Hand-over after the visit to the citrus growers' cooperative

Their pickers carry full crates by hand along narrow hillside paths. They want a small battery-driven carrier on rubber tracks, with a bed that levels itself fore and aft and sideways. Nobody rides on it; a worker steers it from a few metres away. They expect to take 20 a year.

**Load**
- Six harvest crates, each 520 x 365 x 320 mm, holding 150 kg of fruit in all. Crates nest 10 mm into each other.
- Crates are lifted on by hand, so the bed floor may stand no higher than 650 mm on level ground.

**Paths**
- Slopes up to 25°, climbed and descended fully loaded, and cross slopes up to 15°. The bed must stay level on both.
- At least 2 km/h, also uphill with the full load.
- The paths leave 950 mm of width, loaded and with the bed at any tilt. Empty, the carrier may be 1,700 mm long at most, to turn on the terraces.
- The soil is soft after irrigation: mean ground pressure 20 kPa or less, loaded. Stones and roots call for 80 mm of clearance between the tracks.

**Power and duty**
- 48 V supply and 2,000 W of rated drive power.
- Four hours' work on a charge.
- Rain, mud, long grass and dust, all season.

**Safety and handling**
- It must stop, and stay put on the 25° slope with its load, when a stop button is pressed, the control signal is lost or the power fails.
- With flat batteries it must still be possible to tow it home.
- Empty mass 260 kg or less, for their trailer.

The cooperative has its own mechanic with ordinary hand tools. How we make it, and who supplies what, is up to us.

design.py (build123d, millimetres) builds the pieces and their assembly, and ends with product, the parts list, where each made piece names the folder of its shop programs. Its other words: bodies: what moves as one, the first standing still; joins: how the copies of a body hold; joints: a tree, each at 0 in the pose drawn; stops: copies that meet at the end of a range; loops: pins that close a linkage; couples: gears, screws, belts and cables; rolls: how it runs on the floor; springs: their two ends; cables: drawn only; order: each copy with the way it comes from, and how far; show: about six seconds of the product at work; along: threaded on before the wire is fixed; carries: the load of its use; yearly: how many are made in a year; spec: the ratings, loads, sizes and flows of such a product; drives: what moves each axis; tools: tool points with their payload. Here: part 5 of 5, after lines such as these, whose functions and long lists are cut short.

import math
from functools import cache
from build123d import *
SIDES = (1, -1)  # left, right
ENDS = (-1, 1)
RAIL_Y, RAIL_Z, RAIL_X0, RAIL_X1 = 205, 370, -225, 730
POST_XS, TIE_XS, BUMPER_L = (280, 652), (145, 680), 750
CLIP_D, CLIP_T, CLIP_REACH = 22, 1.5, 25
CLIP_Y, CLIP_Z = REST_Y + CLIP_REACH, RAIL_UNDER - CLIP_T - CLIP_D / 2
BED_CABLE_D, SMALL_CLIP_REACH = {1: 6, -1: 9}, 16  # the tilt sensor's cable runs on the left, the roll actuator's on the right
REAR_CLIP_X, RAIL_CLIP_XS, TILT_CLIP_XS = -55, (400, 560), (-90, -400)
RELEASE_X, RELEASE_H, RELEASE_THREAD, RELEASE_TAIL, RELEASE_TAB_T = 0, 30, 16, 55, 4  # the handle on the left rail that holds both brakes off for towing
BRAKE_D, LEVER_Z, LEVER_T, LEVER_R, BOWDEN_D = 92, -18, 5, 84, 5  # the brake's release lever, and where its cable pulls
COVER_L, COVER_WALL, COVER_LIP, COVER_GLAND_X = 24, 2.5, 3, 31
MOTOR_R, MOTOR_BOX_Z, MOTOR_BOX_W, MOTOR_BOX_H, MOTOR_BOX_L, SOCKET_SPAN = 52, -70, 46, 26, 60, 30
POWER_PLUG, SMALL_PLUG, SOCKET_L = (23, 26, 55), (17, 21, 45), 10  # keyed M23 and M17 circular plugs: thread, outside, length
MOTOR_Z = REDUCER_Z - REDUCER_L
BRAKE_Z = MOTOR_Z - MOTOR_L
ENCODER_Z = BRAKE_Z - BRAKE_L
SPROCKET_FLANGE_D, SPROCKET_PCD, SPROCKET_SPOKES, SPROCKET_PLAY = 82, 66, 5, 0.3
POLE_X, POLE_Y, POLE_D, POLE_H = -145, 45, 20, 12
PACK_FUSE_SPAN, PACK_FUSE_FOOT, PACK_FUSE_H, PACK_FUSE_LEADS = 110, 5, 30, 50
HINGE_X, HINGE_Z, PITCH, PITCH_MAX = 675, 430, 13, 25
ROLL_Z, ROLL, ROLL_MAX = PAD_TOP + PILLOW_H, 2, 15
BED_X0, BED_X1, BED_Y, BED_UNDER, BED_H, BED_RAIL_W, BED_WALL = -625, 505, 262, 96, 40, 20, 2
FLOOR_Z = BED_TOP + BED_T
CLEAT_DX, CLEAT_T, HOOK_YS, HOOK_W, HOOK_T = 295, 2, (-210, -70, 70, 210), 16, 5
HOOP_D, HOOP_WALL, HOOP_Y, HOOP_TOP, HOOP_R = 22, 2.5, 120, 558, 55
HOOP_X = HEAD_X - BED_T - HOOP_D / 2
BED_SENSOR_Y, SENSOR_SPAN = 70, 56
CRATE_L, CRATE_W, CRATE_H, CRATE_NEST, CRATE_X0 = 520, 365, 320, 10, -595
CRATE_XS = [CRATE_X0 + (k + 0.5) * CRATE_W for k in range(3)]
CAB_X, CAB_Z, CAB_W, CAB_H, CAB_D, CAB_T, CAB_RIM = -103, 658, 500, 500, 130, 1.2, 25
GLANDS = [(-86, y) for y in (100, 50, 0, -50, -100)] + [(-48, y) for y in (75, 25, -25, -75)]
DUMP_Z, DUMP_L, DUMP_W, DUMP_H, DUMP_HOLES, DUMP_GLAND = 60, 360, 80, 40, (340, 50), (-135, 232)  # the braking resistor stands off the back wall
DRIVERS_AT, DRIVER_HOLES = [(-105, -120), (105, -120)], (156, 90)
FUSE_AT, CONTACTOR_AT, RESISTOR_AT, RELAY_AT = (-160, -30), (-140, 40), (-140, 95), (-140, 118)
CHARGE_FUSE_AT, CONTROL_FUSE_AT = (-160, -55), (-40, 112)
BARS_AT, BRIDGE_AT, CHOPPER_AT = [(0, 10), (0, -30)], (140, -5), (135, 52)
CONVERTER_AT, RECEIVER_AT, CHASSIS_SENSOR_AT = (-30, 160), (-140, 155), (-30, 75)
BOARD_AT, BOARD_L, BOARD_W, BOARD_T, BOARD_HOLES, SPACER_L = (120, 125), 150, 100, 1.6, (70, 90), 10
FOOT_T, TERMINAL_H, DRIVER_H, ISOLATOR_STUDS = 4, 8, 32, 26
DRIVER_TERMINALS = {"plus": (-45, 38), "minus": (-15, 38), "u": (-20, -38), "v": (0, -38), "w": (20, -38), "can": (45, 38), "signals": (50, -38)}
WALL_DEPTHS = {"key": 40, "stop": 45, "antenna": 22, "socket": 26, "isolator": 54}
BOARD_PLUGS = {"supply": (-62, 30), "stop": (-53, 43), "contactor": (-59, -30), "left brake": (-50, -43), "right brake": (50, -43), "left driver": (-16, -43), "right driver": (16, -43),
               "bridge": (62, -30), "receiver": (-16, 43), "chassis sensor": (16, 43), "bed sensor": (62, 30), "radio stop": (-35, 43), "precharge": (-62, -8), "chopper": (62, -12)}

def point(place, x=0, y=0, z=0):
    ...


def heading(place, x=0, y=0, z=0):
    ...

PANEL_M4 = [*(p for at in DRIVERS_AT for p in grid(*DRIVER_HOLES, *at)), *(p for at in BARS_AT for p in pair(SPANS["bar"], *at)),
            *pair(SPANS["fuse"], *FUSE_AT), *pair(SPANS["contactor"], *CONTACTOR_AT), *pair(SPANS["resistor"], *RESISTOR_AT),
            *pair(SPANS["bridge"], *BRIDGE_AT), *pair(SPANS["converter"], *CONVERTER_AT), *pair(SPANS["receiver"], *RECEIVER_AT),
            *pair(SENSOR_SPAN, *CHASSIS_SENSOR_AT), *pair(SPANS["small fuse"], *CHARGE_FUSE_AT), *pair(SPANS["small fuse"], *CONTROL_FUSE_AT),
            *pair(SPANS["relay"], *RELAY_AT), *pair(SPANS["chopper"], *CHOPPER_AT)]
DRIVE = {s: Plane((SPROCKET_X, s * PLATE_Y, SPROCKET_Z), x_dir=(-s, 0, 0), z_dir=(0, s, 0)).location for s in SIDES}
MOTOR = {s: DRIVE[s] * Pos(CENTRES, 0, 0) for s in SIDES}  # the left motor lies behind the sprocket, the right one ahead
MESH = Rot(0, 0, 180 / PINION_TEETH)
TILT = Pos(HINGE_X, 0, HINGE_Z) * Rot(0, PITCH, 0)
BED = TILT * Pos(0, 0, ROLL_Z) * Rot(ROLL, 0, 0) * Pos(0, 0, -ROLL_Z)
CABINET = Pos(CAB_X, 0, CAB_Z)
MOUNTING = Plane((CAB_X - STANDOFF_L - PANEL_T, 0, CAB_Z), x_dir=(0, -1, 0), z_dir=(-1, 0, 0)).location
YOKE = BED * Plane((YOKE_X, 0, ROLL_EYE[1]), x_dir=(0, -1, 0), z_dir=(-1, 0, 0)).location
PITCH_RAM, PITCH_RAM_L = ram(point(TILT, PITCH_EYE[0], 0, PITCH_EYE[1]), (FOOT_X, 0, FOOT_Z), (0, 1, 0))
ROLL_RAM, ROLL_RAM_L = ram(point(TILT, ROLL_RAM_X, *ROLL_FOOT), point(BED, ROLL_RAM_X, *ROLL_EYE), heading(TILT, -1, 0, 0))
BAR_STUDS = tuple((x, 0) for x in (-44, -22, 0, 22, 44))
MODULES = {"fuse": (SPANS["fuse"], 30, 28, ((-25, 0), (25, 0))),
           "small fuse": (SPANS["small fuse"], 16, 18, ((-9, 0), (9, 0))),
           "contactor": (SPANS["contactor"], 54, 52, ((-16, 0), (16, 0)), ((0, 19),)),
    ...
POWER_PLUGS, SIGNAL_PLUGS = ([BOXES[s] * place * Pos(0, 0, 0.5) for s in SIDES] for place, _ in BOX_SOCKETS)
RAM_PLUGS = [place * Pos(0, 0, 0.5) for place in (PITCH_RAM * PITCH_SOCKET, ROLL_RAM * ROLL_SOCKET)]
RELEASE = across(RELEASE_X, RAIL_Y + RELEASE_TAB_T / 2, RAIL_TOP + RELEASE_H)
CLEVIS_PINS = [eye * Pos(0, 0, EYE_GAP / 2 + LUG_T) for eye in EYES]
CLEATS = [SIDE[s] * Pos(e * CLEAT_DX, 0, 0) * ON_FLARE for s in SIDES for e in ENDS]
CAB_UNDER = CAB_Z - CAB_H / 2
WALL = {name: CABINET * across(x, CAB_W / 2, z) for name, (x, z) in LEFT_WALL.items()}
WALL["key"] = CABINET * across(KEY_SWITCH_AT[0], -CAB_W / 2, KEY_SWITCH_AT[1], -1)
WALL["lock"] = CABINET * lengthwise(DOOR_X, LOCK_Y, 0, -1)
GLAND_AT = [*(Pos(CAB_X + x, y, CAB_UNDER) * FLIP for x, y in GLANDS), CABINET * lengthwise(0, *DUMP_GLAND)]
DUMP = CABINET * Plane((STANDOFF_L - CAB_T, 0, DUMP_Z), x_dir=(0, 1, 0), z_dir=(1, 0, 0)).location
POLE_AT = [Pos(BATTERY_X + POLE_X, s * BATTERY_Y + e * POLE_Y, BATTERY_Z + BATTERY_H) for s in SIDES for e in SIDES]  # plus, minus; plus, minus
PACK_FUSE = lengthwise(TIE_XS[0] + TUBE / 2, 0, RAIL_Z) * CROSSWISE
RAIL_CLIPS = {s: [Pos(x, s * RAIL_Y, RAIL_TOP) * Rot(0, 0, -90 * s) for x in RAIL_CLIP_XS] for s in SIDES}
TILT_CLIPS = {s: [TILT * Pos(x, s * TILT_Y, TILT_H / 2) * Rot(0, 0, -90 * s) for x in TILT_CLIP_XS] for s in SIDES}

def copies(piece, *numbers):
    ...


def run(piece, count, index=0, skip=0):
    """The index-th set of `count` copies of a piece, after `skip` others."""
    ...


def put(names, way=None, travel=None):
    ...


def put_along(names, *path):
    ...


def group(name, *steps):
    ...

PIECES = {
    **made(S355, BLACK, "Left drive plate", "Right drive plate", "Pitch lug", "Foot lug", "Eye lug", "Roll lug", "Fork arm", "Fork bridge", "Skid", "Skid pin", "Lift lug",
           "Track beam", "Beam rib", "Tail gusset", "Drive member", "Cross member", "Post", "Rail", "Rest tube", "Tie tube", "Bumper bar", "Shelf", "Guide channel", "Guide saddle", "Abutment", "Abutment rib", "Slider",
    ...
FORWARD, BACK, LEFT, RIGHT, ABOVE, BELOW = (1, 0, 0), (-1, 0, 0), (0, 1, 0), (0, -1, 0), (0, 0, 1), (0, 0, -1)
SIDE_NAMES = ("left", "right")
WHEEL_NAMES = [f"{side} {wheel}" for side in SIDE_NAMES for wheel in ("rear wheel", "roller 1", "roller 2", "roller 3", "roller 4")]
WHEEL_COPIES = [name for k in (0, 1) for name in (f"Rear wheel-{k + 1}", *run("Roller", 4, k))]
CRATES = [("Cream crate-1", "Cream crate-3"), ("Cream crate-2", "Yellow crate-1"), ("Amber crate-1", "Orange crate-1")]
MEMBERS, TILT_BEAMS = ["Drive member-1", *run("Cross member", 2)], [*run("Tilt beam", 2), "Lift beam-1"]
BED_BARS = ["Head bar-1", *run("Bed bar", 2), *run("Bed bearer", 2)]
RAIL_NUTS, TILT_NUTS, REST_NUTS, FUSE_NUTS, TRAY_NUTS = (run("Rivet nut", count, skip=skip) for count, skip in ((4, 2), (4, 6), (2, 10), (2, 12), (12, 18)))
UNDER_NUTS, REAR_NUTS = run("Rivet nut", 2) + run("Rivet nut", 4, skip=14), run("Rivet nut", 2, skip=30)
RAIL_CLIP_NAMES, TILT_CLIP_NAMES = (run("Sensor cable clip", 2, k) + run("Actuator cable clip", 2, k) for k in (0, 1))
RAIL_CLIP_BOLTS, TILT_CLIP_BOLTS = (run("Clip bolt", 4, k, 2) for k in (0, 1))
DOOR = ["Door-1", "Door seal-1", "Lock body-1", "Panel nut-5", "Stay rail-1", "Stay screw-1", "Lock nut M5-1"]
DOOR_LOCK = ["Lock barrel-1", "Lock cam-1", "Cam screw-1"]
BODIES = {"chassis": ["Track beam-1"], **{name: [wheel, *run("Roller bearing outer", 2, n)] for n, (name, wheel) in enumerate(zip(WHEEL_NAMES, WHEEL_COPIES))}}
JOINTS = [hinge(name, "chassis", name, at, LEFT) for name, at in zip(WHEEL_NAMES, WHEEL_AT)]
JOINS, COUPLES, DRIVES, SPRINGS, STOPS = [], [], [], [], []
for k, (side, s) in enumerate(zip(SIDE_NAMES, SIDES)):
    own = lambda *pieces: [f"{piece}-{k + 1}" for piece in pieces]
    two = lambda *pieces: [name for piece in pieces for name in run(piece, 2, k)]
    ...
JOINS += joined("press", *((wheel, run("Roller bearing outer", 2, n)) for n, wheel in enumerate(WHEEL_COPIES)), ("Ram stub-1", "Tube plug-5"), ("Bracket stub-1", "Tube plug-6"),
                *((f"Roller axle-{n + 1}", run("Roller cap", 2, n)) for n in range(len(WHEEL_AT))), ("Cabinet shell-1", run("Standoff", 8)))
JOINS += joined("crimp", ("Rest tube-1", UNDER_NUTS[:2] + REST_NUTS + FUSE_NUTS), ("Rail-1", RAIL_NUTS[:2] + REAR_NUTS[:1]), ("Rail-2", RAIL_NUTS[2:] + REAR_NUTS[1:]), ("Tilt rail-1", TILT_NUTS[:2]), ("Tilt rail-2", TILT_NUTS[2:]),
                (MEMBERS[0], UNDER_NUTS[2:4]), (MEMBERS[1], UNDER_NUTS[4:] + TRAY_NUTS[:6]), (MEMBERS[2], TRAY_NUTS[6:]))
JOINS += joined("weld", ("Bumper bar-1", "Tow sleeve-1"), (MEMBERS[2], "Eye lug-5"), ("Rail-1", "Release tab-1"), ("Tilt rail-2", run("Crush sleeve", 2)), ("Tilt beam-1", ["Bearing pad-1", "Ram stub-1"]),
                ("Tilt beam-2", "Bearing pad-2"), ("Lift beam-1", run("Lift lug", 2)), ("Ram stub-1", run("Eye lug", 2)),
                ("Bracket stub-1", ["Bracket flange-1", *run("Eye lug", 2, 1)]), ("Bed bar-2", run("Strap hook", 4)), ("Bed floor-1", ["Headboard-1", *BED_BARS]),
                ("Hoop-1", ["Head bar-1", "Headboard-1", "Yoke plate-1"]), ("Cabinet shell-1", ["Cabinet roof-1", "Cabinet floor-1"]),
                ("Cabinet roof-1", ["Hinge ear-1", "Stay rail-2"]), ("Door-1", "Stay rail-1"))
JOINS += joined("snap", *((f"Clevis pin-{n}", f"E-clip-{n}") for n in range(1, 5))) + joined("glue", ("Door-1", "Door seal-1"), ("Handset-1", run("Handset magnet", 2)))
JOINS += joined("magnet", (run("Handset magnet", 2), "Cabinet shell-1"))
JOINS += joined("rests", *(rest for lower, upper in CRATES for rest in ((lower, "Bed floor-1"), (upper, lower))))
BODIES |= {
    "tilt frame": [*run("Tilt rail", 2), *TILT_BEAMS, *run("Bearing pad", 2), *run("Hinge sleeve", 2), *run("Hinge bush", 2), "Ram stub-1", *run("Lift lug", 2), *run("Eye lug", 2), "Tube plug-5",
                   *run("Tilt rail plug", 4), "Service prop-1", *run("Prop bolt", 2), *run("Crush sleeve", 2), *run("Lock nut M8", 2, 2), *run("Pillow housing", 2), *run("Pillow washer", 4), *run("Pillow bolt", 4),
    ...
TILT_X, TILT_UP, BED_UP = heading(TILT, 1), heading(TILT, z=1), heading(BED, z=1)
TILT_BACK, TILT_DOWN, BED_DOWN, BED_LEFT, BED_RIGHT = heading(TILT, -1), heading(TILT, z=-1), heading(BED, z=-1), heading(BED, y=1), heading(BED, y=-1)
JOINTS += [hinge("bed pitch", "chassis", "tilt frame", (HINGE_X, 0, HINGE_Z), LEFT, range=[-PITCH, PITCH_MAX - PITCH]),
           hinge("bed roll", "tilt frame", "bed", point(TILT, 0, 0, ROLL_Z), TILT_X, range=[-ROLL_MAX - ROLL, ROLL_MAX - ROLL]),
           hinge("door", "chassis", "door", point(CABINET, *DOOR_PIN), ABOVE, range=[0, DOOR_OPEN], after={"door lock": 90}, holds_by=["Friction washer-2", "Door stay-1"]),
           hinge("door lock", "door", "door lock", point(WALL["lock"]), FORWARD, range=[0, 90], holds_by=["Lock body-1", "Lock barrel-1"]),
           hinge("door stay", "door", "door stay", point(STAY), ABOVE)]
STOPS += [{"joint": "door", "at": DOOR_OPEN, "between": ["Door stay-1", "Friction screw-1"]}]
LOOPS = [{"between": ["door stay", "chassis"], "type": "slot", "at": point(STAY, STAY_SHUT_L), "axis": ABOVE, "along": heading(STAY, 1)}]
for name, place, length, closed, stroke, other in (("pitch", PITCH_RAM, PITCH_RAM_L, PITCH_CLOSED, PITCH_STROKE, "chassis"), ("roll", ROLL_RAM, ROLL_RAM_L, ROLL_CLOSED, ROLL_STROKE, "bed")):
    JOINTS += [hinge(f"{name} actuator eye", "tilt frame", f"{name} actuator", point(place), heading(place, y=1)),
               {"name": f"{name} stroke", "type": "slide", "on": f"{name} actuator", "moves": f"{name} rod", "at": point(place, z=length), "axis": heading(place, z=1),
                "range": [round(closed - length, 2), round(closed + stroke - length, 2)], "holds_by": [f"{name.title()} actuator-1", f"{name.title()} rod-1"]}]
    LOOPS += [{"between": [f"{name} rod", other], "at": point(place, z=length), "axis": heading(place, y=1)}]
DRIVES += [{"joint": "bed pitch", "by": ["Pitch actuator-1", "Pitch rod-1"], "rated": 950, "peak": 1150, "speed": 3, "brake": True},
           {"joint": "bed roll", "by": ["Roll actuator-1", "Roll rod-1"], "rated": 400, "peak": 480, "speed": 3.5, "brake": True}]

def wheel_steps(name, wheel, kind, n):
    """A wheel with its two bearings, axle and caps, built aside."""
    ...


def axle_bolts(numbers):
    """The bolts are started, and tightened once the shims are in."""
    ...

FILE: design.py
def side_steps(k):
    """Running gear and final drive of one side."""
    side, s = SIDE_NAMES[k], SIDES[k]
    own = lambda *pieces: [f"{piece}-{k + 1}" for piece in pieces]
    two = lambda piece: run(piece, 2, k)
    out, inward, wheels = (0, s, 0), (0, -s, 0), range(5 * k, 5 * k + 5)
    bearing = lambda e: [two("Shaft bearing inner")[e], two("Shaft bearing outer")[e]]
    return [
        group(f"{side} spring", put(two("Spring seat")[0]), put(own("Recoil spring"), FORWARD, 90), put(two("Spring seat")[1], FORWARD, 90)), put(f"@{side} spring", ABOVE, 100),
        group(f"{side} fork", put(own("Slider")), put(own("Fork bridge"), FORWARD, 30), put(two("Fork arm"), FORWARD, 160),
              put(own("Tension rod"), BACK, 300), put(two("Jam nut")[1], FORWARD, 170), put(two("Tension nut")[1], BACK, 270)),
        put(f"@{side} fork", FORWARD, 560), put(two("Tension nut")[0], BACK, 400), put(two("Jam nut")[0], BACK, 400), put(own("Grease nipple"), out, 60),
        group(f"{side} shaft", put(own("Bearing housing")), put(bearing(0), inward, 50), put(own("Sprocket shaft"), out, 130), put(bearing(1), out, 90), put(own("Shaft seal"), out, 70),
              put_along(own("Gear key"), heading(DRIVE[s], 6), (0, -40 * s, 0))),
        put(f"@{side} shaft", out, 200), put(run("Housing screw", 4, k), out, 160), put(own("Grass guard"), out, 110),
        put_along(own("Sprocket key"), heading(DRIVE[s], 40), (0, 0, 200)),
        put(own("Gear wheel"), inward, 45), put(two("End washer")[0], inward, 20), put(two("Shaft bolt")[0], inward, 40),
        group(f"{side} drive", put(own("Reducer housing", "Reducer output", "Reducer input")), put(own("Pinion"), out, 50), put(own("Set screw"), heading(MOTOR[s] * MESH, y=1), 60),
              put(own("Gear case"), out, 70), put(run("Reducer screw", 4, k), out, 70), put(two("Dowel"), out, 30), put(two("Port plug"), inward, 30),
              put(own("Motor stator", "Motor rotor", "Motor box"), inward, 60), put(run("Motor screw", 4, k), inward, 200), put(own("Collar screw"), ABOVE, 80), put(own("Access plug"), ABOVE, 20),
              put(two("O-ring")[0], inward, 70), put(own("Brake magnet", "Brake disc"), inward, 70), put(run("Brake screw", 3, k), inward, 70),
              put(own("Encoder case", "Encoder disc"), inward, 30), put(two("Encoder screw"), inward, 30), put(own("Hub screw"), ABOVE, 90), put(two("O-ring")[1], inward, 40),
              group(f"{side} cover", put(own("Encoder cover")), put(own("Cover gland"), inward, 20), put(own("Cover gland nut"), out, 40)),
              put(f"@{side} cover", inward, 40), put(run("Cover screw", 3, k), inward, 40)),
        put_along(f"@{side} drive", (0, -41 * s, 0), (-520, 0, 0)), put(run("Case screw", 6, k), out, 170),
        put(own("Sprocket hub"), out, 70), put(two("End washer")[1], out, 60), put(two("Shaft bolt")[1], out, 70),
        put_along(own("Sprocket"), (0, 41 * s, 0), (0, 0, 300)), put(run("Sprocket screw", SPROCKET_SPOKES, k), out, 70),
        *(wheel_steps(WHEEL_NAMES[n], WHEEL_COPIES[n], "Roller", n) for n in wheels), *(put(f"@{WHEEL_NAMES[n]}", BELOW, 170) for n in wheels), *axle_bolts(wheels),
        group(f"{side} skid", put(own("Skid")), put(two("Skid pin"), LEFT, 70)), put(f"@{side} skid", BELOW, 120), *axle_bolts(range(10 + 2 * k, 12 + 2 * k)),
        wheel_steps(f"{side} idler", own("Idler")[0], "Idler", k), put(f"@{side} idler", FORWARD, 160), *axle_bolts([14 + k]),
        put(own("Guide shoe"), out, 90), put(two("Shoe washer"), out, 70), put(two("Shoe bolt"), out, 110), put(run("Lock nut M8", 2, k), inward, 30),
        {"put": own("Track"), "in_place": "wound"},  # an endless belt, walked on over the idler with the fork drawn back
    ]


ORDER = [
    # the chassis is welded in a jig
    put("Track beam-1"), put(MEMBERS, RIGHT, 40), put("Track beam-2", RIGHT, 40), put(run("Beam rib", 4), BELOW, 100), put(run("Tail gusset", 2), BACK, 180),
    put([*run("Post", 4), "Left drive plate-1", "Right drive plate-1", *run("Foot lug", 2), *run("Guide channel", 2), *run("Abutment", 2)], ABOVE, 60),
    put(run("Shoe post", 2) + run("Guide saddle", 4) + run("Abutment rib", 4), ABOVE, 160), put("Weld nut-1", LEFT, 40), put("Weld nut-2", RIGHT, 40),
    put(run("Rail", 2), ABOVE, 40), put(["Rest tube-1", "Tie tube-1"], ABOVE, 60), put("Bumper bar-1", BACK, 40), put("Tow sleeve-1", BACK, 60), put("Eye lug-5", FORWARD, 40), put(["Shelf-1", "Release tab-1", *run("Pitch lug", 4)], ABOVE, 40),
    put(run("Tube plug", 2), FORWARD, 30), put("Tube plug-3", LEFT, 30), put("Tube plug-4", RIGHT, 30), put("Tow eye-1", BACK, 70), put_along("Lock nut M10-1", (20, 0, 0), (0, 0, -60)),
    put(RAIL_NUTS + REST_NUTS + TRAY_NUTS, ABOVE, 30), put(UNDER_NUTS + REAR_NUTS, BELOW, 30), put(FUSE_NUTS, FORWARD, 30),
    put(run("Rest pad", 2) + RAIL_CLIP_NAMES, ABOVE, 80), put(RAIL_CLIP_BOLTS, ABOVE, 80), put(run("Bundle clip", 4), BELOW, 30), put(copies("Clip bolt", 1, 2, 11, 12), BELOW, 30),
    *side_steps(1), *side_steps(0),
    put(["Power plug-1", "Signal plug-1"], BACK, 260), put_along(["Power plug-2", "Signal plug-2"], (-25, 0, 0), (0, 0, 160)),
    put("Release handle-1", LEFT, 80), put("Handle nut-1", RIGHT, 70),
    put_along(["Pitch actuator-1", "Pitch rod-1"], (0, 0, 60), (-120, 0, 0), (0, 0, 220)), put_along("Clevis pin-2", (0, -60, 0), (400, 0, 0)), put("E-clip-2", heading(CLEVIS_PINS[1], -1), 25),
    put(run("Battery tray", 2), ABOVE, 30), put(run("Tray bolt", 8), ABOVE, 320), put(run("Battery pad", 2), ABOVE, 320), put("Pack fuse-1", FORWARD, 60), put(run("Fuse bolt", 2), FORWARD, 60),
    # in service a battery slides out forward with its strap, under the tie tube
    put(run("Battery", 2), ABOVE, 320), put(run("Pole boot", 4), ABOVE, 120),
    *(step for k in (0, 1) for step in (group(f"strap {k + 1}", put(f"Battery strap-{k + 1}"), put(run("Strap cushion", 2, k), BELOW, 220)), put(f"@strap {k + 1}", ABOVE, 320))),
    put(run("Strap bolt", 4), ABOVE, 320),
    group("tilt frame", put("Tilt rail-1"), put(TILT_BEAMS, RIGHT, 30), put("Tilt rail-2", RIGHT, 30), put("Hinge sleeve-1", LEFT, 60), put(["Hinge sleeve-2", *run("Crush sleeve", 2)], RIGHT, 60),
          put(run("Bearing pad", 2), TILT_UP, 30), put("Ram stub-1", TILT_BACK, 30), put(run("Lift lug", 2), TILT_DOWN, 30), put(run("Eye lug", 2), TILT_UP, 30),
          put(TILT_NUTS, TILT_UP, 30), put(TILT_CLIP_NAMES, TILT_UP, 30), put(TILT_CLIP_BOLTS, TILT_UP, 40),
          put("Hinge bush-1", LEFT, 60), put("Hinge bush-2", RIGHT, 60), put(["Tube plug-5", *run("Tilt rail plug", 2)], TILT_BACK, 160), put(run("Tilt rail plug", 2, 1), TILT_X, 30),
          put("Service prop-1", RIGHT, 30), put(run("Prop bolt", 2), RIGHT, 80), put(run("Lock nut M8", 2, 2), LEFT, 30),
          *(put(copies("Pillow housing", n) + copies("Pillow insert", n), TILT_UP, 40) for n in (1, 2)), put(run("Pillow washer", 4), TILT_UP, 70), put(run("Pillow bolt", 4), TILT_UP, 90)),
    put("@tilt frame", ABOVE, 150), put("Pitch pin-1", LEFT, 200), put("Pitch pin-2", RIGHT, 200),
    put("Keeper-1", BELOW, 8), put("Keeper-2", BELOW, 8), put(run("Keeper bolt", 2), LEFT, 30), put(run("Keeper bolt", 2, 1), RIGHT, 30), put("Grease nipple-3", LEFT, 30), put("Grease nipple-4", RIGHT, 30),
    put("Clevis pin-1", RIGHT, 430), put("E-clip-1", heading(CLEVIS_PINS[0], -1), 25),
    group("bed", put("Bed rail-1"), put(BED_BARS, BED_RIGHT, 30), put("Bed rail-2", BED_RIGHT, 30), put(run("Roll lug", 4) + run("Strap hook", 4), BED_DOWN, 30),
          put("Bed floor-1", BED_UP, 30), put("Hoop-1", BED_UP, 60), put("Headboard-1", TILT_X, 40), put("Side board-1", BED_LEFT, 30), put("Side board-2", BED_RIGHT, 30), put("Yoke plate-1", TILT_BACK, 30),
          put(run("Bed rail plug", 2), TILT_BACK, 30), put(run("Bed rail plug", 2, 1), TILT_X, 30),
          *(step for k in (0, 1) for step in (put(run("Cleat screw", 2, k), heading(CLEATS[2 * k], z=-1), 30), put(run("Rope cleat", 2, k), heading(CLEATS[2 * k], z=1), 30),
                                              put(run("Lock nut M6", 2, k), heading(CLEATS[2 * k], z=1), 30)))),
    put("@bed", BED_UP, 120), put("Roll pin-1", TILT_BACK, 70), put("Roll pin-2", TILT_X, 70), put(run("Keeper", 2, 1), BED_UP, 6),
    put(run("Keeper bolt", 2, 2), TILT_BACK, 30), put(run("Keeper bolt", 2, 3), TILT_X, 30),
    group("bracket", put("Bracket flange-1"), put("Bracket stub-1", TILT_BACK, 30), put(run("Eye lug", 2, 1), BED_LEFT, 30), put("Tube plug-6", TILT_BACK, 30)),
    put(["@bracket", "Tilt sensor-1"], TILT_BACK, 90), put(run("Bracket bolt", 4) + run("Sensor screw", 2), TILT_BACK, 90),
    put(["Roll actuator-1", "Roll rod-1"], heading(ROLL_RAM, 1, 0, 0.6), 80), put(run("Clevis pin", 2, 1), TILT_BACK, 70), *(put(f"E-clip-{n}", heading(CLEVIS_PINS[n - 1], -1), 25) for n in (3, 4)),
    *(put(f"Actuator plug-{n}", heading(place, z=1), 25) for n, place in enumerate(RAM_PLUGS, 1)),
    group("door", put("Door-1"), put("Stay rail-1", FORWARD, 40), put(["Lock body-1", "Lock barrel-1"], BACK, 40), put("Panel nut-5", FORWARD, 40), put("Lock cam-1", FORWARD, 20), put("Cam screw-1", FORWARD, 20),
          put("Door stay-1", FORWARD, 40), put_along("Stay screw-1", (0, 0, 18), (40, 0, 0)), put_along("Lock nut M5-1", (0, 0, -20), (40, 0, 0)), put("Door seal-1", FORWARD, 140)),
    group("cabinet", put("Cabinet shell-1"), put("Cabinet roof-1", ABOVE, 40), put("Cabinet floor-1", BELOW, 40), put("Hinge ear-1", ABOVE, 20), put(run("Cabinet foot", 2), BELOW, 20),
          put(run("Cabinet boss", 4), BELOW, 20), put_along("Stay rail-2", (0, 0, -30), (-40, 0, 0)),
          put(run("Standoff", 4), FORWARD, 30), put(run("Standoff", 4, 1), BACK, 150), put(run("Gland", 9), BELOW, 40), put(run("Gland nut", 9), ABOVE, 30),
          put("Gland-10", FORWARD, 30), put_along("Gland nut-10", (-40, 0, 0), (0, 0, -50), (-110, 0, 0)), put("Braking resistor-1", FORWARD, 30), put(run("Resistor screw", 4), FORWARD, 60),
          put("Mounting plate-1", BACK, 150), put(run("Plate screw", 4), BACK, 150),
          put("Key switch-1", RIGHT, 60), put(["Stop button-1", "Antenna-1", "Charge socket-1"], LEFT, 60), put_along("Isolator-1", (0, -70, 0), (-150, 0, 0)),
          put("Panel nut-1", LEFT, 60), put(copies("Panel nut", 2, 3, 4), RIGHT, 60), put("Panel nut-6", LEFT, 60),
          put([*run("Motor driver", 2), "Fuse block-1", "Bus bar-1", "Main fuse-1", "Charge fuse-1", "Control fuse-1", "Contactor-1", "Precharge resistor-1", "Precharge relay-1",
               "Braking chopper-1", "Actuator bridge-1", "Converter-1", "Receiver-1", "Tilt sensor-2", *run("Board spacer", 6)], BACK, 150),
          put("Controller board-1", BACK, 150), put(run("Module screw", len(PANEL_M4)) + run("Board screw", 6), BACK, 150),
          put("Door washer-1", ABOVE, 30), put_along("@door", (0, -18, 0), (-140, 0, 0)),
          *({**step, "aside": {name: [-190, 0, 0] for name in DOOR + DOOR_LOCK}}
            for step in (put_along("Friction washer-1", (30, 0, 0), (0, 0, -40), (-100, 0, 0)), put("Friction washer-2", BACK, 60), put("Wave washer-1", BACK, 60),
                         put_along("Friction screw-1", (0, 0, -26), (-60, 0, 0)), put_along("Lock nut M5-2", (0, 0, 10), (40, 0, 0), (0, 0, -40), (-100, 0, 0)))),
          put("Door pin-1", ABOVE, 30), put("Door pin-2", BELOW, 30)),
    put("@cabinet", ABOVE, 60), put(run("Cabinet screw", 4), BELOW, 30),
    group("handset", put("Handset-1"), put(run("Handset magnet", 2), RIGHT, 20)), put("@handset", LEFT, 40),
    put("Belly guard-1", BELOW, 60), put(run("Guard bolt", 4), BELOW, 30),
    *(put(stack[tier], BED_UP, 480) for tier in (0, 1) for stack in CRATES),
]


def cable(d, finish, *stations):
    """Stations are (body, point) or (body, point, direction); without one the cable runs smoothly through."""
    places = [Vector(station[1]) for station in stations]
    way = lambda k: (places[min(k + 1, len(places) - 1)] - places[k]).normalized() + (places[k] - places[max(k - 1, 0)]).normalized() if 0 < k < len(places) - 1 \
        else places[min(k + 1, len(places) - 1)] - places[max(k - 1, 0)]
    return {"d": d, "finish": finish, "through": [[body, list(at), [round(v, 4) for v in Vector(given[0] if given else way(k)).normalized()]] for k, (body, at, *given) in enumerate(stations)]}


def on(body, place, *points):
    """Stations on one body, given in a frame of its own: (x, y, z), or (x, y, z, direction)."""
    return [(body, point(place, *p[:3]), *(heading(place, *way) for way in p[3:])) for p in points]


def outside(*points):
    return on("chassis", Pos(), *points)


def inside(*points):
    return on("chassis", MOUNTING, *points)


def terminal(kind, at, number):
    """The top of a module's stud or socket, on the mounting plate."""
    _, _, height, *lists = MODULES[kind]
    x, y = [p for places in lists for p in places][number]
    return at[0] + x, at[1] + y, height + TERMINAL_H


def board_plug(name):
    return BOARD_AT[0] + BOARD_PLUGS[name][0], BOARD_AT[1] + BOARD_PLUGS[name][1], SPACER_L + BOARD_T


def link(d, finish, start, end, height, *by):
    """A lead from terminal to terminal in the cabinet, carried over the modules at the given height."""
    by = by or [((start[0] + end[0]) / 2, (start[1] + end[1]) / 2)]
    return cable(d, finish, *inside(start, *((x, y, height) for x, y in by), end))


def gland(number, way=-1):
    """Stations through a gland, downward or upward."""
    x, y = GLANDS[number]
    return outside(*[(CAB_X + x, y, CAB_UNDER + z, (0, 0, way)) for z in (14, -32)][::-way])


def clip(side, dy, dz):
    return outside((TIE_XS[0], side * CLIP_Y + dy, CLIP_Z + dz, FORWARD))


def rear_clip(side, dy, dz):
    return outside((REAR_CLIP_X, side * (RAIL_Y - CLIP_REACH) + dy, CLIP_Z + dz, FORWARD))


def plugged(body, place, plug):
    """The station at a plug's tail."""
    return on(body, place, (0, 0, plug[2], BELOW))


def bowden(side, *way):
    """From the release handle, through the stop on a brake to its lever."""
    return cable(BOWDEN_D, SHEATH, *on("chassis", RELEASE, (-3 * side, 0, -RELEASE_TAIL, BELOW)), *outside(*way),
                 *on("chassis", MOTOR[side], *((0, LEVER_R, BRAKE_Z + z, BELOW) for z in (10, LEVER_Z + LEVER_T / 2))))


def boot(number):
    """Stations into a pole's boot."""
    x, y, z = POLES[number]
    return outside((x - 30, y, z, FORWARD), (x, y, z, FORWARD))


def over_hinge(side):
    """Forward along the rail, round the pitch hinge with slack, and back along the tilt frame, in two clips on each."""
    eye = (SMALL_CLIP_REACH, 0, CLIP_T + BED_CABLE_D[side] / 2)
    return [*outside((235, side * 160, 362), (320, side * 174, 396), *((*point(place, *eye), FORWARD) for place in RAIL_CLIPS[side]), (614, side * 164, 394), (646, side * 124, 398)),
            *on("tilt frame", TILT, (-16, side * 90, -2), (-46, side * 116, 32)), *(("tilt frame", point(place, *eye), TILT_BACK) for place in TILT_CLIPS[side]),
            *on("tilt frame", TILT, (-490, side * 132, 26))]


RED, SHEATH, BLUE, SCREENED = "#b8281e plastic", "black rubber", "#28509c plastic", "#55585e plastic"
PLUS, MINUS = ([terminal("bar", at, k) for k in range(len(BAR_STUDS))] for at in BARS_AT)
FUSE, CONTACTOR, RESISTOR = ([terminal(kind, at, k) for k in range(count)] for kind, at, count in (("fuse", FUSE_AT, 2), ("contactor", CONTACTOR_AT, 3), ("resistor", RESISTOR_AT, 2)))
BRIDGE, CONVERTER, RECEIVER = ([terminal(kind, at, k) for k in range(count)] for kind, at, count in (("bridge", BRIDGE_AT, 5), ("converter", CONVERTER_AT, 3), ("receiver", RECEIVER_AT, 3)))
RELAY, CHOPPER = ([terminal(kind, at, k) for k in range(count)] for kind, at, count in (("relay", RELAY_AT, 3), ("chopper", CHOPPER_AT, 4)))
DRIVER = [{name: (x + dx, y + dy, DRIVER_H + TERMINAL_H) for name, (dx, dy) in DRIVER_TERMINALS.items()} for x, y in DRIVERS_AT]
BEHIND = {name: point(MOUNTING.inverse() * WALL[name], z=-depth) for name, depth in WALL_DEPTHS.items()}
ISOLATOR = [(BEHIND["isolator"][0], BEHIND["isolator"][1] + e * ISOLATOR_STUDS / 2, BEHIND["isolator"][2]) for e in ENDS]
POLES = [point(place, z=POLE_H) for place in POLE_AT]
CHARGE_FUSE, CONTROL_FUSE = ([terminal("small fuse", at, k) for k in (0, 1)] for at in (CHARGE_FUSE_AT, CONTROL_FUSE_AT))
CRATE_X1, CRATE_TOP, STRAP_D = CRATE_XS[-1] + CRATE_W / 2, FLOOR_Z + 2 * CRATE_H - CRATE_NEST, 7

# Rails
#   48 V (51.2 V, 50 Ah, 100 A): two batteries in series, with a 125 A fuse in their link that guards the 16 mm2 cables to the cabinet; then
#       through the 100 A fuse, the isolator and the contactor to the fuse block, and back from the bus bar. It is earthed nowhere.
#       A relay closes the 47 ohm resistor across the contactor for a second to precharge the drivers; with both open the block is dead.
#       The charge socket lies behind the main fuse, on 4 mm2 with a 30 A fuse.
#   24 V, 4 A: the converter, fed behind the isolator through a 5 A fuse and the key switch, to the controller board and its 4 A fuse.
#   24 V safe A, 0.5 A, and safe B, 1.7 A: each from the board through one contact of the stop button and one stop relay of the receiver.
#       Those relays open on the handset's stop button or a lost link. The controller reads both rails, and stops if they differ.
#   5 V, 0.5 A: the board's own converter, for the controller and its CAN transceiver. Each driver feeds its Hall sensors and encoder.
# Loads
#   Track motors, 25 A, 50 A peak: one 60 A driver each, 6 mm2 from a 40 A slow fuse of the block, 3 x 4 mm2 through glands 1 and 5 to an M23 plug.
#   Braking resistor, 26 A in pulses: the chopper, on the block's 30 A fuse, holds the block at 57 V when the batteries take no charge or the contactor is open.
#       A loaded descent returns 600 W. 2 x 2.5 + 2 x 0.5 mm2 through gland 10; if its thermal switch opens, the chopper's ready contact has the controller stop.
#   Hall sensors and encoders: the same drivers, by screened cables through glands 6 and 9 to an M17 plug on each motor's terminal box.
#   Brakes, 0.85 A each, applied without power: safe B and one board output each, by a pair that joins those screened cables at the driver's plug.
#       Safe B also enables the drivers. Each coil is clamped at 28 V, so the brakes close within 40 ms. At each start the motors pull against them, to prove that they hold.
#   Contactor coil, 0.4 A, and precharge relay, 0.05 A: safe A and a board output each. The contactor's mirror contact must show open before a start.
#   Pitch actuator, 6 A, and roll actuator, 4 A, with their potentiometers: the bridge, on the block's 15 A fuse; 2 x 1.5 + 3 x 0.34 mm2 through glands 3 and 8 to M17 plugs.
#   Drivers, bridge, receiver and both tilt sensors: CAN and 24 V from the board; the bed's sensor through gland 7.
#       Each of these six plugs has a TVS array on its CAN pair. On the board, plugs of one size have one pin-out, so no lead fits where it would do harm.
CABLES = [
    cable(9, SHEATH, *inside(FUSE[0], (-196, -95, 50), (-160, -170, 82), (-80, -185, 82)), *gland(1), *outside((-170, 92, 326), (-122, 164, 326)), *rear_clip(1, 5, -3), *clip(1, 5, -3), *boot(0)),
    cable(9, SHEATH, *inside(MINUS[2], (0, -85, 52), (22, -165, 70)), *gland(3), *outside((-170, -92, 326), (-122, -164, 326)), *rear_clip(-1, -5, -4), *clip(-1, -5, -3), *boot(3)),
    *(cable(9, SHEATH, *on("chassis", PACK_FUSE, (s * PACK_FUSE_LEADS / 2, 0, PACK_FUSE_H + TERMINAL_H, ABOVE)), *boot(number)) for s, number in zip(SIDES, (1, 2))),
    link(9, RED, FUSE[1], ISOLATOR[0], 56, (-158, -4)),
    link(9, RED, ISOLATOR[1], CONTACTOR[0], 65),
    link(9, RED, CONTACTOR[1], PLUS[0], 54, (-82, 25)),
    link(2.5, RED, CONTACTOR[0], RELAY[0], 62, (-166, 84)), link(2.5, RED, RELAY[1], RESISTOR[0], 42, (-140, 106)), link(2.5, RED, RESISTOR[1], CONTACTOR[1], 62, (-124, 74)),
    link(4, RED, PLUS[2], CHOPPER[0], 44), link(4, SHEATH, MINUS[4], CHOPPER[1], 50, (64, 22)),
    cable(9, SHEATH, *inside(CHOPPER[2], (138, 100, 92), (136, 190, 76)), *on("chassis", GLAND_AT[-1], (0, 0, -30, ABOVE), (0, 0, 27, ABOVE)), *on("chassis", CABINET, (58, DUMP_GLAND[0], 192)),
          *on("chassis", DUMP, (DUMP_GLAND[0] - 5, DUMP_W / 2 + TERMINAL_H, DUMP_H / 2, RIGHT))),
    link(6, RED, PLUS[1], DRIVER[0]["plus"], 56), link(6, RED, PLUS[3], DRIVER[1]["plus"], 56),
    link(6, SHEATH, MINUS[0], DRIVER[0]["minus"], 47), link(6, SHEATH, MINUS[3], DRIVER[1]["minus"], 47),
    link(4, RED, PLUS[4], BRIDGE[0], 38), link(4, SHEATH, MINUS[4], BRIDGE[1], 38),
    link(4, RED, BEHIND["socket"], CHARGE_FUSE[0], 54, (-190, -68)), link(4, RED, CHARGE_FUSE[1], FUSE[1], 46, (-143, -50)),
    link(4, SHEATH, BEHIND["socket"], MINUS[1], 70, (-160, -88), (-70, -60)),
    link(3, RED, CONTACTOR[0], CONTROL_FUSE[0], 76, (-110, 88)), link(3, RED, CONTROL_FUSE[1], BEHIND["key"], 80, (20, 120), (150, 155)),
    link(3, RED, BEHIND["key"], CONVERTER[0], 56, (150, 180), (10, 190)),
    link(3, SHEATH, CONVERTER[1], MINUS[1], 50, (-76, 95), (-62, 5)),
    link(4, BLUE, CONVERTER[2], board_plug("supply"), 46),
    link(4, BLUE, board_plug("stop"), BEHIND["stop"], 64, (30, 182), (-130, 175)),
    link(4, BLUE, board_plug("radio stop"), RECEIVER[2], 54, (45, 176), (-85, 170)),
    link(4, BLUE, board_plug("contactor"), CONTACTOR[2], 68, (15, 92), (-90, 70)),
    link(3, BLUE, board_plug("precharge"), RELAY[2], 50, (20, 126), (-100, 126)), link(3, BLUE, board_plug("chopper"), CHOPPER[3], 46, (172, 86)),
    link(4, BLUE, board_plug("left brake"), DRIVER[0]["signals"], 64, (45, 45), (-25, -95)),
    link(4, BLUE, board_plug("right brake"), DRIVER[1]["signals"], 62, (195, 45), (195, -105)),
    link(4, SCREENED, board_plug("left driver"), DRIVER[0]["can"], 72, (70, 45), (-20, -45)),
    link(4, SCREENED, board_plug("right driver"), DRIVER[1]["can"], 70, (128, 40), (130, -40)),
    link(4, SCREENED, board_plug("bridge"), BRIDGE[2], 50),
    link(4, SCREENED, board_plug("receiver"), RECEIVER[1], 72, (65, 160), (-80, 148)),
    link(4, SCREENED, board_plug("chassis sensor"), terminal("sensor", CHASSIS_SENSOR_AT, 0), 52, (105, 145), (5, 95)),
    link(3, SHEATH, RECEIVER[0], BEHIND["antenna"], 56, (-185, 120)),
    # track motors: power, then Hall sensors, encoder and brake
    cable(11, SHEATH, *inside(DRIVER[0]["v"], (-102, -195, 62)), *gland(0), *outside((-192, 72, 316), (-170, 38, 298)), *plugged("chassis", POWER_PLUGS[0], POWER_PLUG)),
    cable(11, SHEATH, *inside(DRIVER[1]["v"], (102, -195, 62)), *gland(4), *outside((-176, -134, 330), (-124, -180, 336)), *rear_clip(-1, -3, 5), *outside((-4, -158, 348), (14, -66, 322)), *plugged("chassis", POWER_PLUGS[1], POWER_PLUG)),
    cable(8, SCREENED, *inside(DRIVER[0]["signals"], (-64, -192, 45)), *gland(5), *outside((-154, 58, 320), (-148, 10, 310)), *plugged("chassis", SIGNAL_PLUGS[0], SMALL_PLUG)),
    cable(8, SCREENED, *inside(DRIVER[1]["signals"], (125, -192, 48)), *gland(8), *outside((-136, -110, 316), (-100, -168, 322)), *rear_clip(-1, 2, -6), *outside((16, -130, 312), (36, -56, 300)), *plugged("chassis", SIGNAL_PLUGS[1], SMALL_PLUG)),
    # brake and encoder to the terminal box, and the release cables
    *(cable(4, SHEATH, *on("chassis", MOTOR[s], *way, (e * 14, 64, MOTOR_Z + MOTOR_BOX_Z - MOTOR_BOX_L / 2, ABOVE))) for s in SIDES
      for e, way in ((-1, [(-23, 40, BRAKE_Z - 24), (-24, 56, BRAKE_Z - 4)]),
                     (1, [(20, 6, ENCODER_Z - 2), *((COVER_GLAND_X, 0, ENCODER_Z - COVER_L + z, BELOW) for z in (4, -20)), (34, 18, ENCODER_Z - 60), (32, 48, ENCODER_Z - 36), (22, 60, BRAKE_Z - 10)]))),
    bowden(1, (-22, 60, 372)), bowden(-1, (20, 30, 400), (66, -70, 366), (128, -76, 330)),
    # bed
    cable(9, SHEATH, *inside(BRIDGE[3], (105, -60, 78), (30, -150, 88)), *gland(2), *outside((-160, 36, 338), (-110, 150, 332)), *rear_clip(1, -5, -3), *clip(1, -5, -3), *outside((215, 108, 316), (250, 45, 262)),
          *on("pitch actuator", PITCH_RAM, (195, 4, 45)), *plugged("pitch actuator", RAM_PLUGS[0], SMALL_PLUG)),
    cable(BED_CABLE_D[-1], SHEATH, *inside(BRIDGE[4], (165, -85, 72), (95, -150, 76), (38, -198, 46)), *gland(7), *outside((-128, -62, 338), (-100, -150, 338)), *rear_clip(-1, 6, -1), *clip(-1, 5, -3), *over_hinge(-1),
          *on("tilt frame", TILT, (-560, -102, 25), (-592, -94, -18), (-628, -88, -44, BACK)), *plugged("roll actuator", RAM_PLUGS[1], SMALL_PLUG)),
    cable(BED_CABLE_D[1], SCREENED, *inside(board_plug("bed sensor"), (175, 110, 70), (90, -20, 96), (-10, -150, 66)), *gland(6), *outside((-128, 62, 346), (-96, 156, 342)), *rear_clip(1, 0, 5), *clip(1, 0, 5), *over_hinge(1),
          *on("tilt frame", TILT, (-570, 118, 28)), *on("bed", BED, (-645, 60, 62), (-650, 62, 160), (-672, 68, 290)), *on("bed", YOKE, (-BED_SENSOR_Y, 0, MODULES["sensor"][2] + TERMINAL_H))),
    *(cable(STRAP_D, SHEATH, *on("bed", BED, (HOOP_X, s * 62, HOOP_TOP + HOOP_D / 2, ABOVE), (CRATE_X0 - 11, s * 63, CRATE_TOP - 16, ABOVE), (CRATE_X0 + 16, s * 63, CRATE_TOP + 11, FORWARD),
                                 (CRATE_XS[1], s * 67, CRATE_TOP + 5, FORWARD), (CRATE_X1 - 16, s * HOOK_YS[2], CRATE_TOP + 11, FORWARD), (CRATE_X1 + 11, s * HOOK_YS[2], CRATE_TOP - 16, BELOW),
                                 (CRATE_X1 + 11, s * HOOK_YS[2], BED_UNDER + 8, BELOW), (CRATE_X1, s * HOOK_YS[2], BED_UNDER - 20))) for s in SIDES),
]

product = {
    "name": "Tracked orchard carrier with a self-levelling bed",
    "yearly": 20,
    "pieces": PIECES,
    "bodies": BODIES,
    "joins": JOINS,
    "joints": JOINTS,
    "stops": STOPS,
    "loops": LOOPS,
    "couples": COUPLES,
    "springs": SPRINGS,
    "drives": DRIVES,
    "rolls": {"along": FORWARD, "wheels": [["left sprocket", "Sprocket-1"], ["right sprocket", "Sprocket-2"]]},
    # 150 kg in the six crates, taken at their middle. The bed levels only with the cabinet downhill: that is how slopes up to 25 degrees are climbed and backed down.
    # Nose downhill it would tip at 28 degrees, and sooner in a stop, so the controller reads the chassis's tilt sensor and refuses to go on past 15.
    "tools": [{"on": "Bed floor-1", "at": point(BED, CRATE_XS[1], 0, FLOOR_Z + CRATE_H), "payload_kg": 150}],
    "carries": [{"on": [lower for lower, _ in CRATES], "newtons": 1500}],
    "cables": CABLES,
    "order": ORDER,
    "show": [{"move": {"bed pitch": -PITCH, "bed roll": -ROLL}, "seconds": 0.8},
             {"move": {"roll": 700, "bed pitch": PITCH_MAX - PITCH - 1}, "seconds": 2},
             {"move": {"bed roll": ROLL_MAX - ROLL}, "seconds": 0.7},
             {"move": {"bed roll": -ROLL_MAX - ROLL}, "seconds": 1.2},
             {"move": {"roll": 0, "bed pitch": 0, "bed roll": 0}, "seconds": 1.6}],
    "spec": {"grams": 200000,
             "size": [1515, 790, 1125], "volts": 48, "watts": 2000, "run_hours": 4,
             "loads": [{"joint": drive["joint"], "newton_metres": drive["rated"]} for drive in DRIVES]},
}
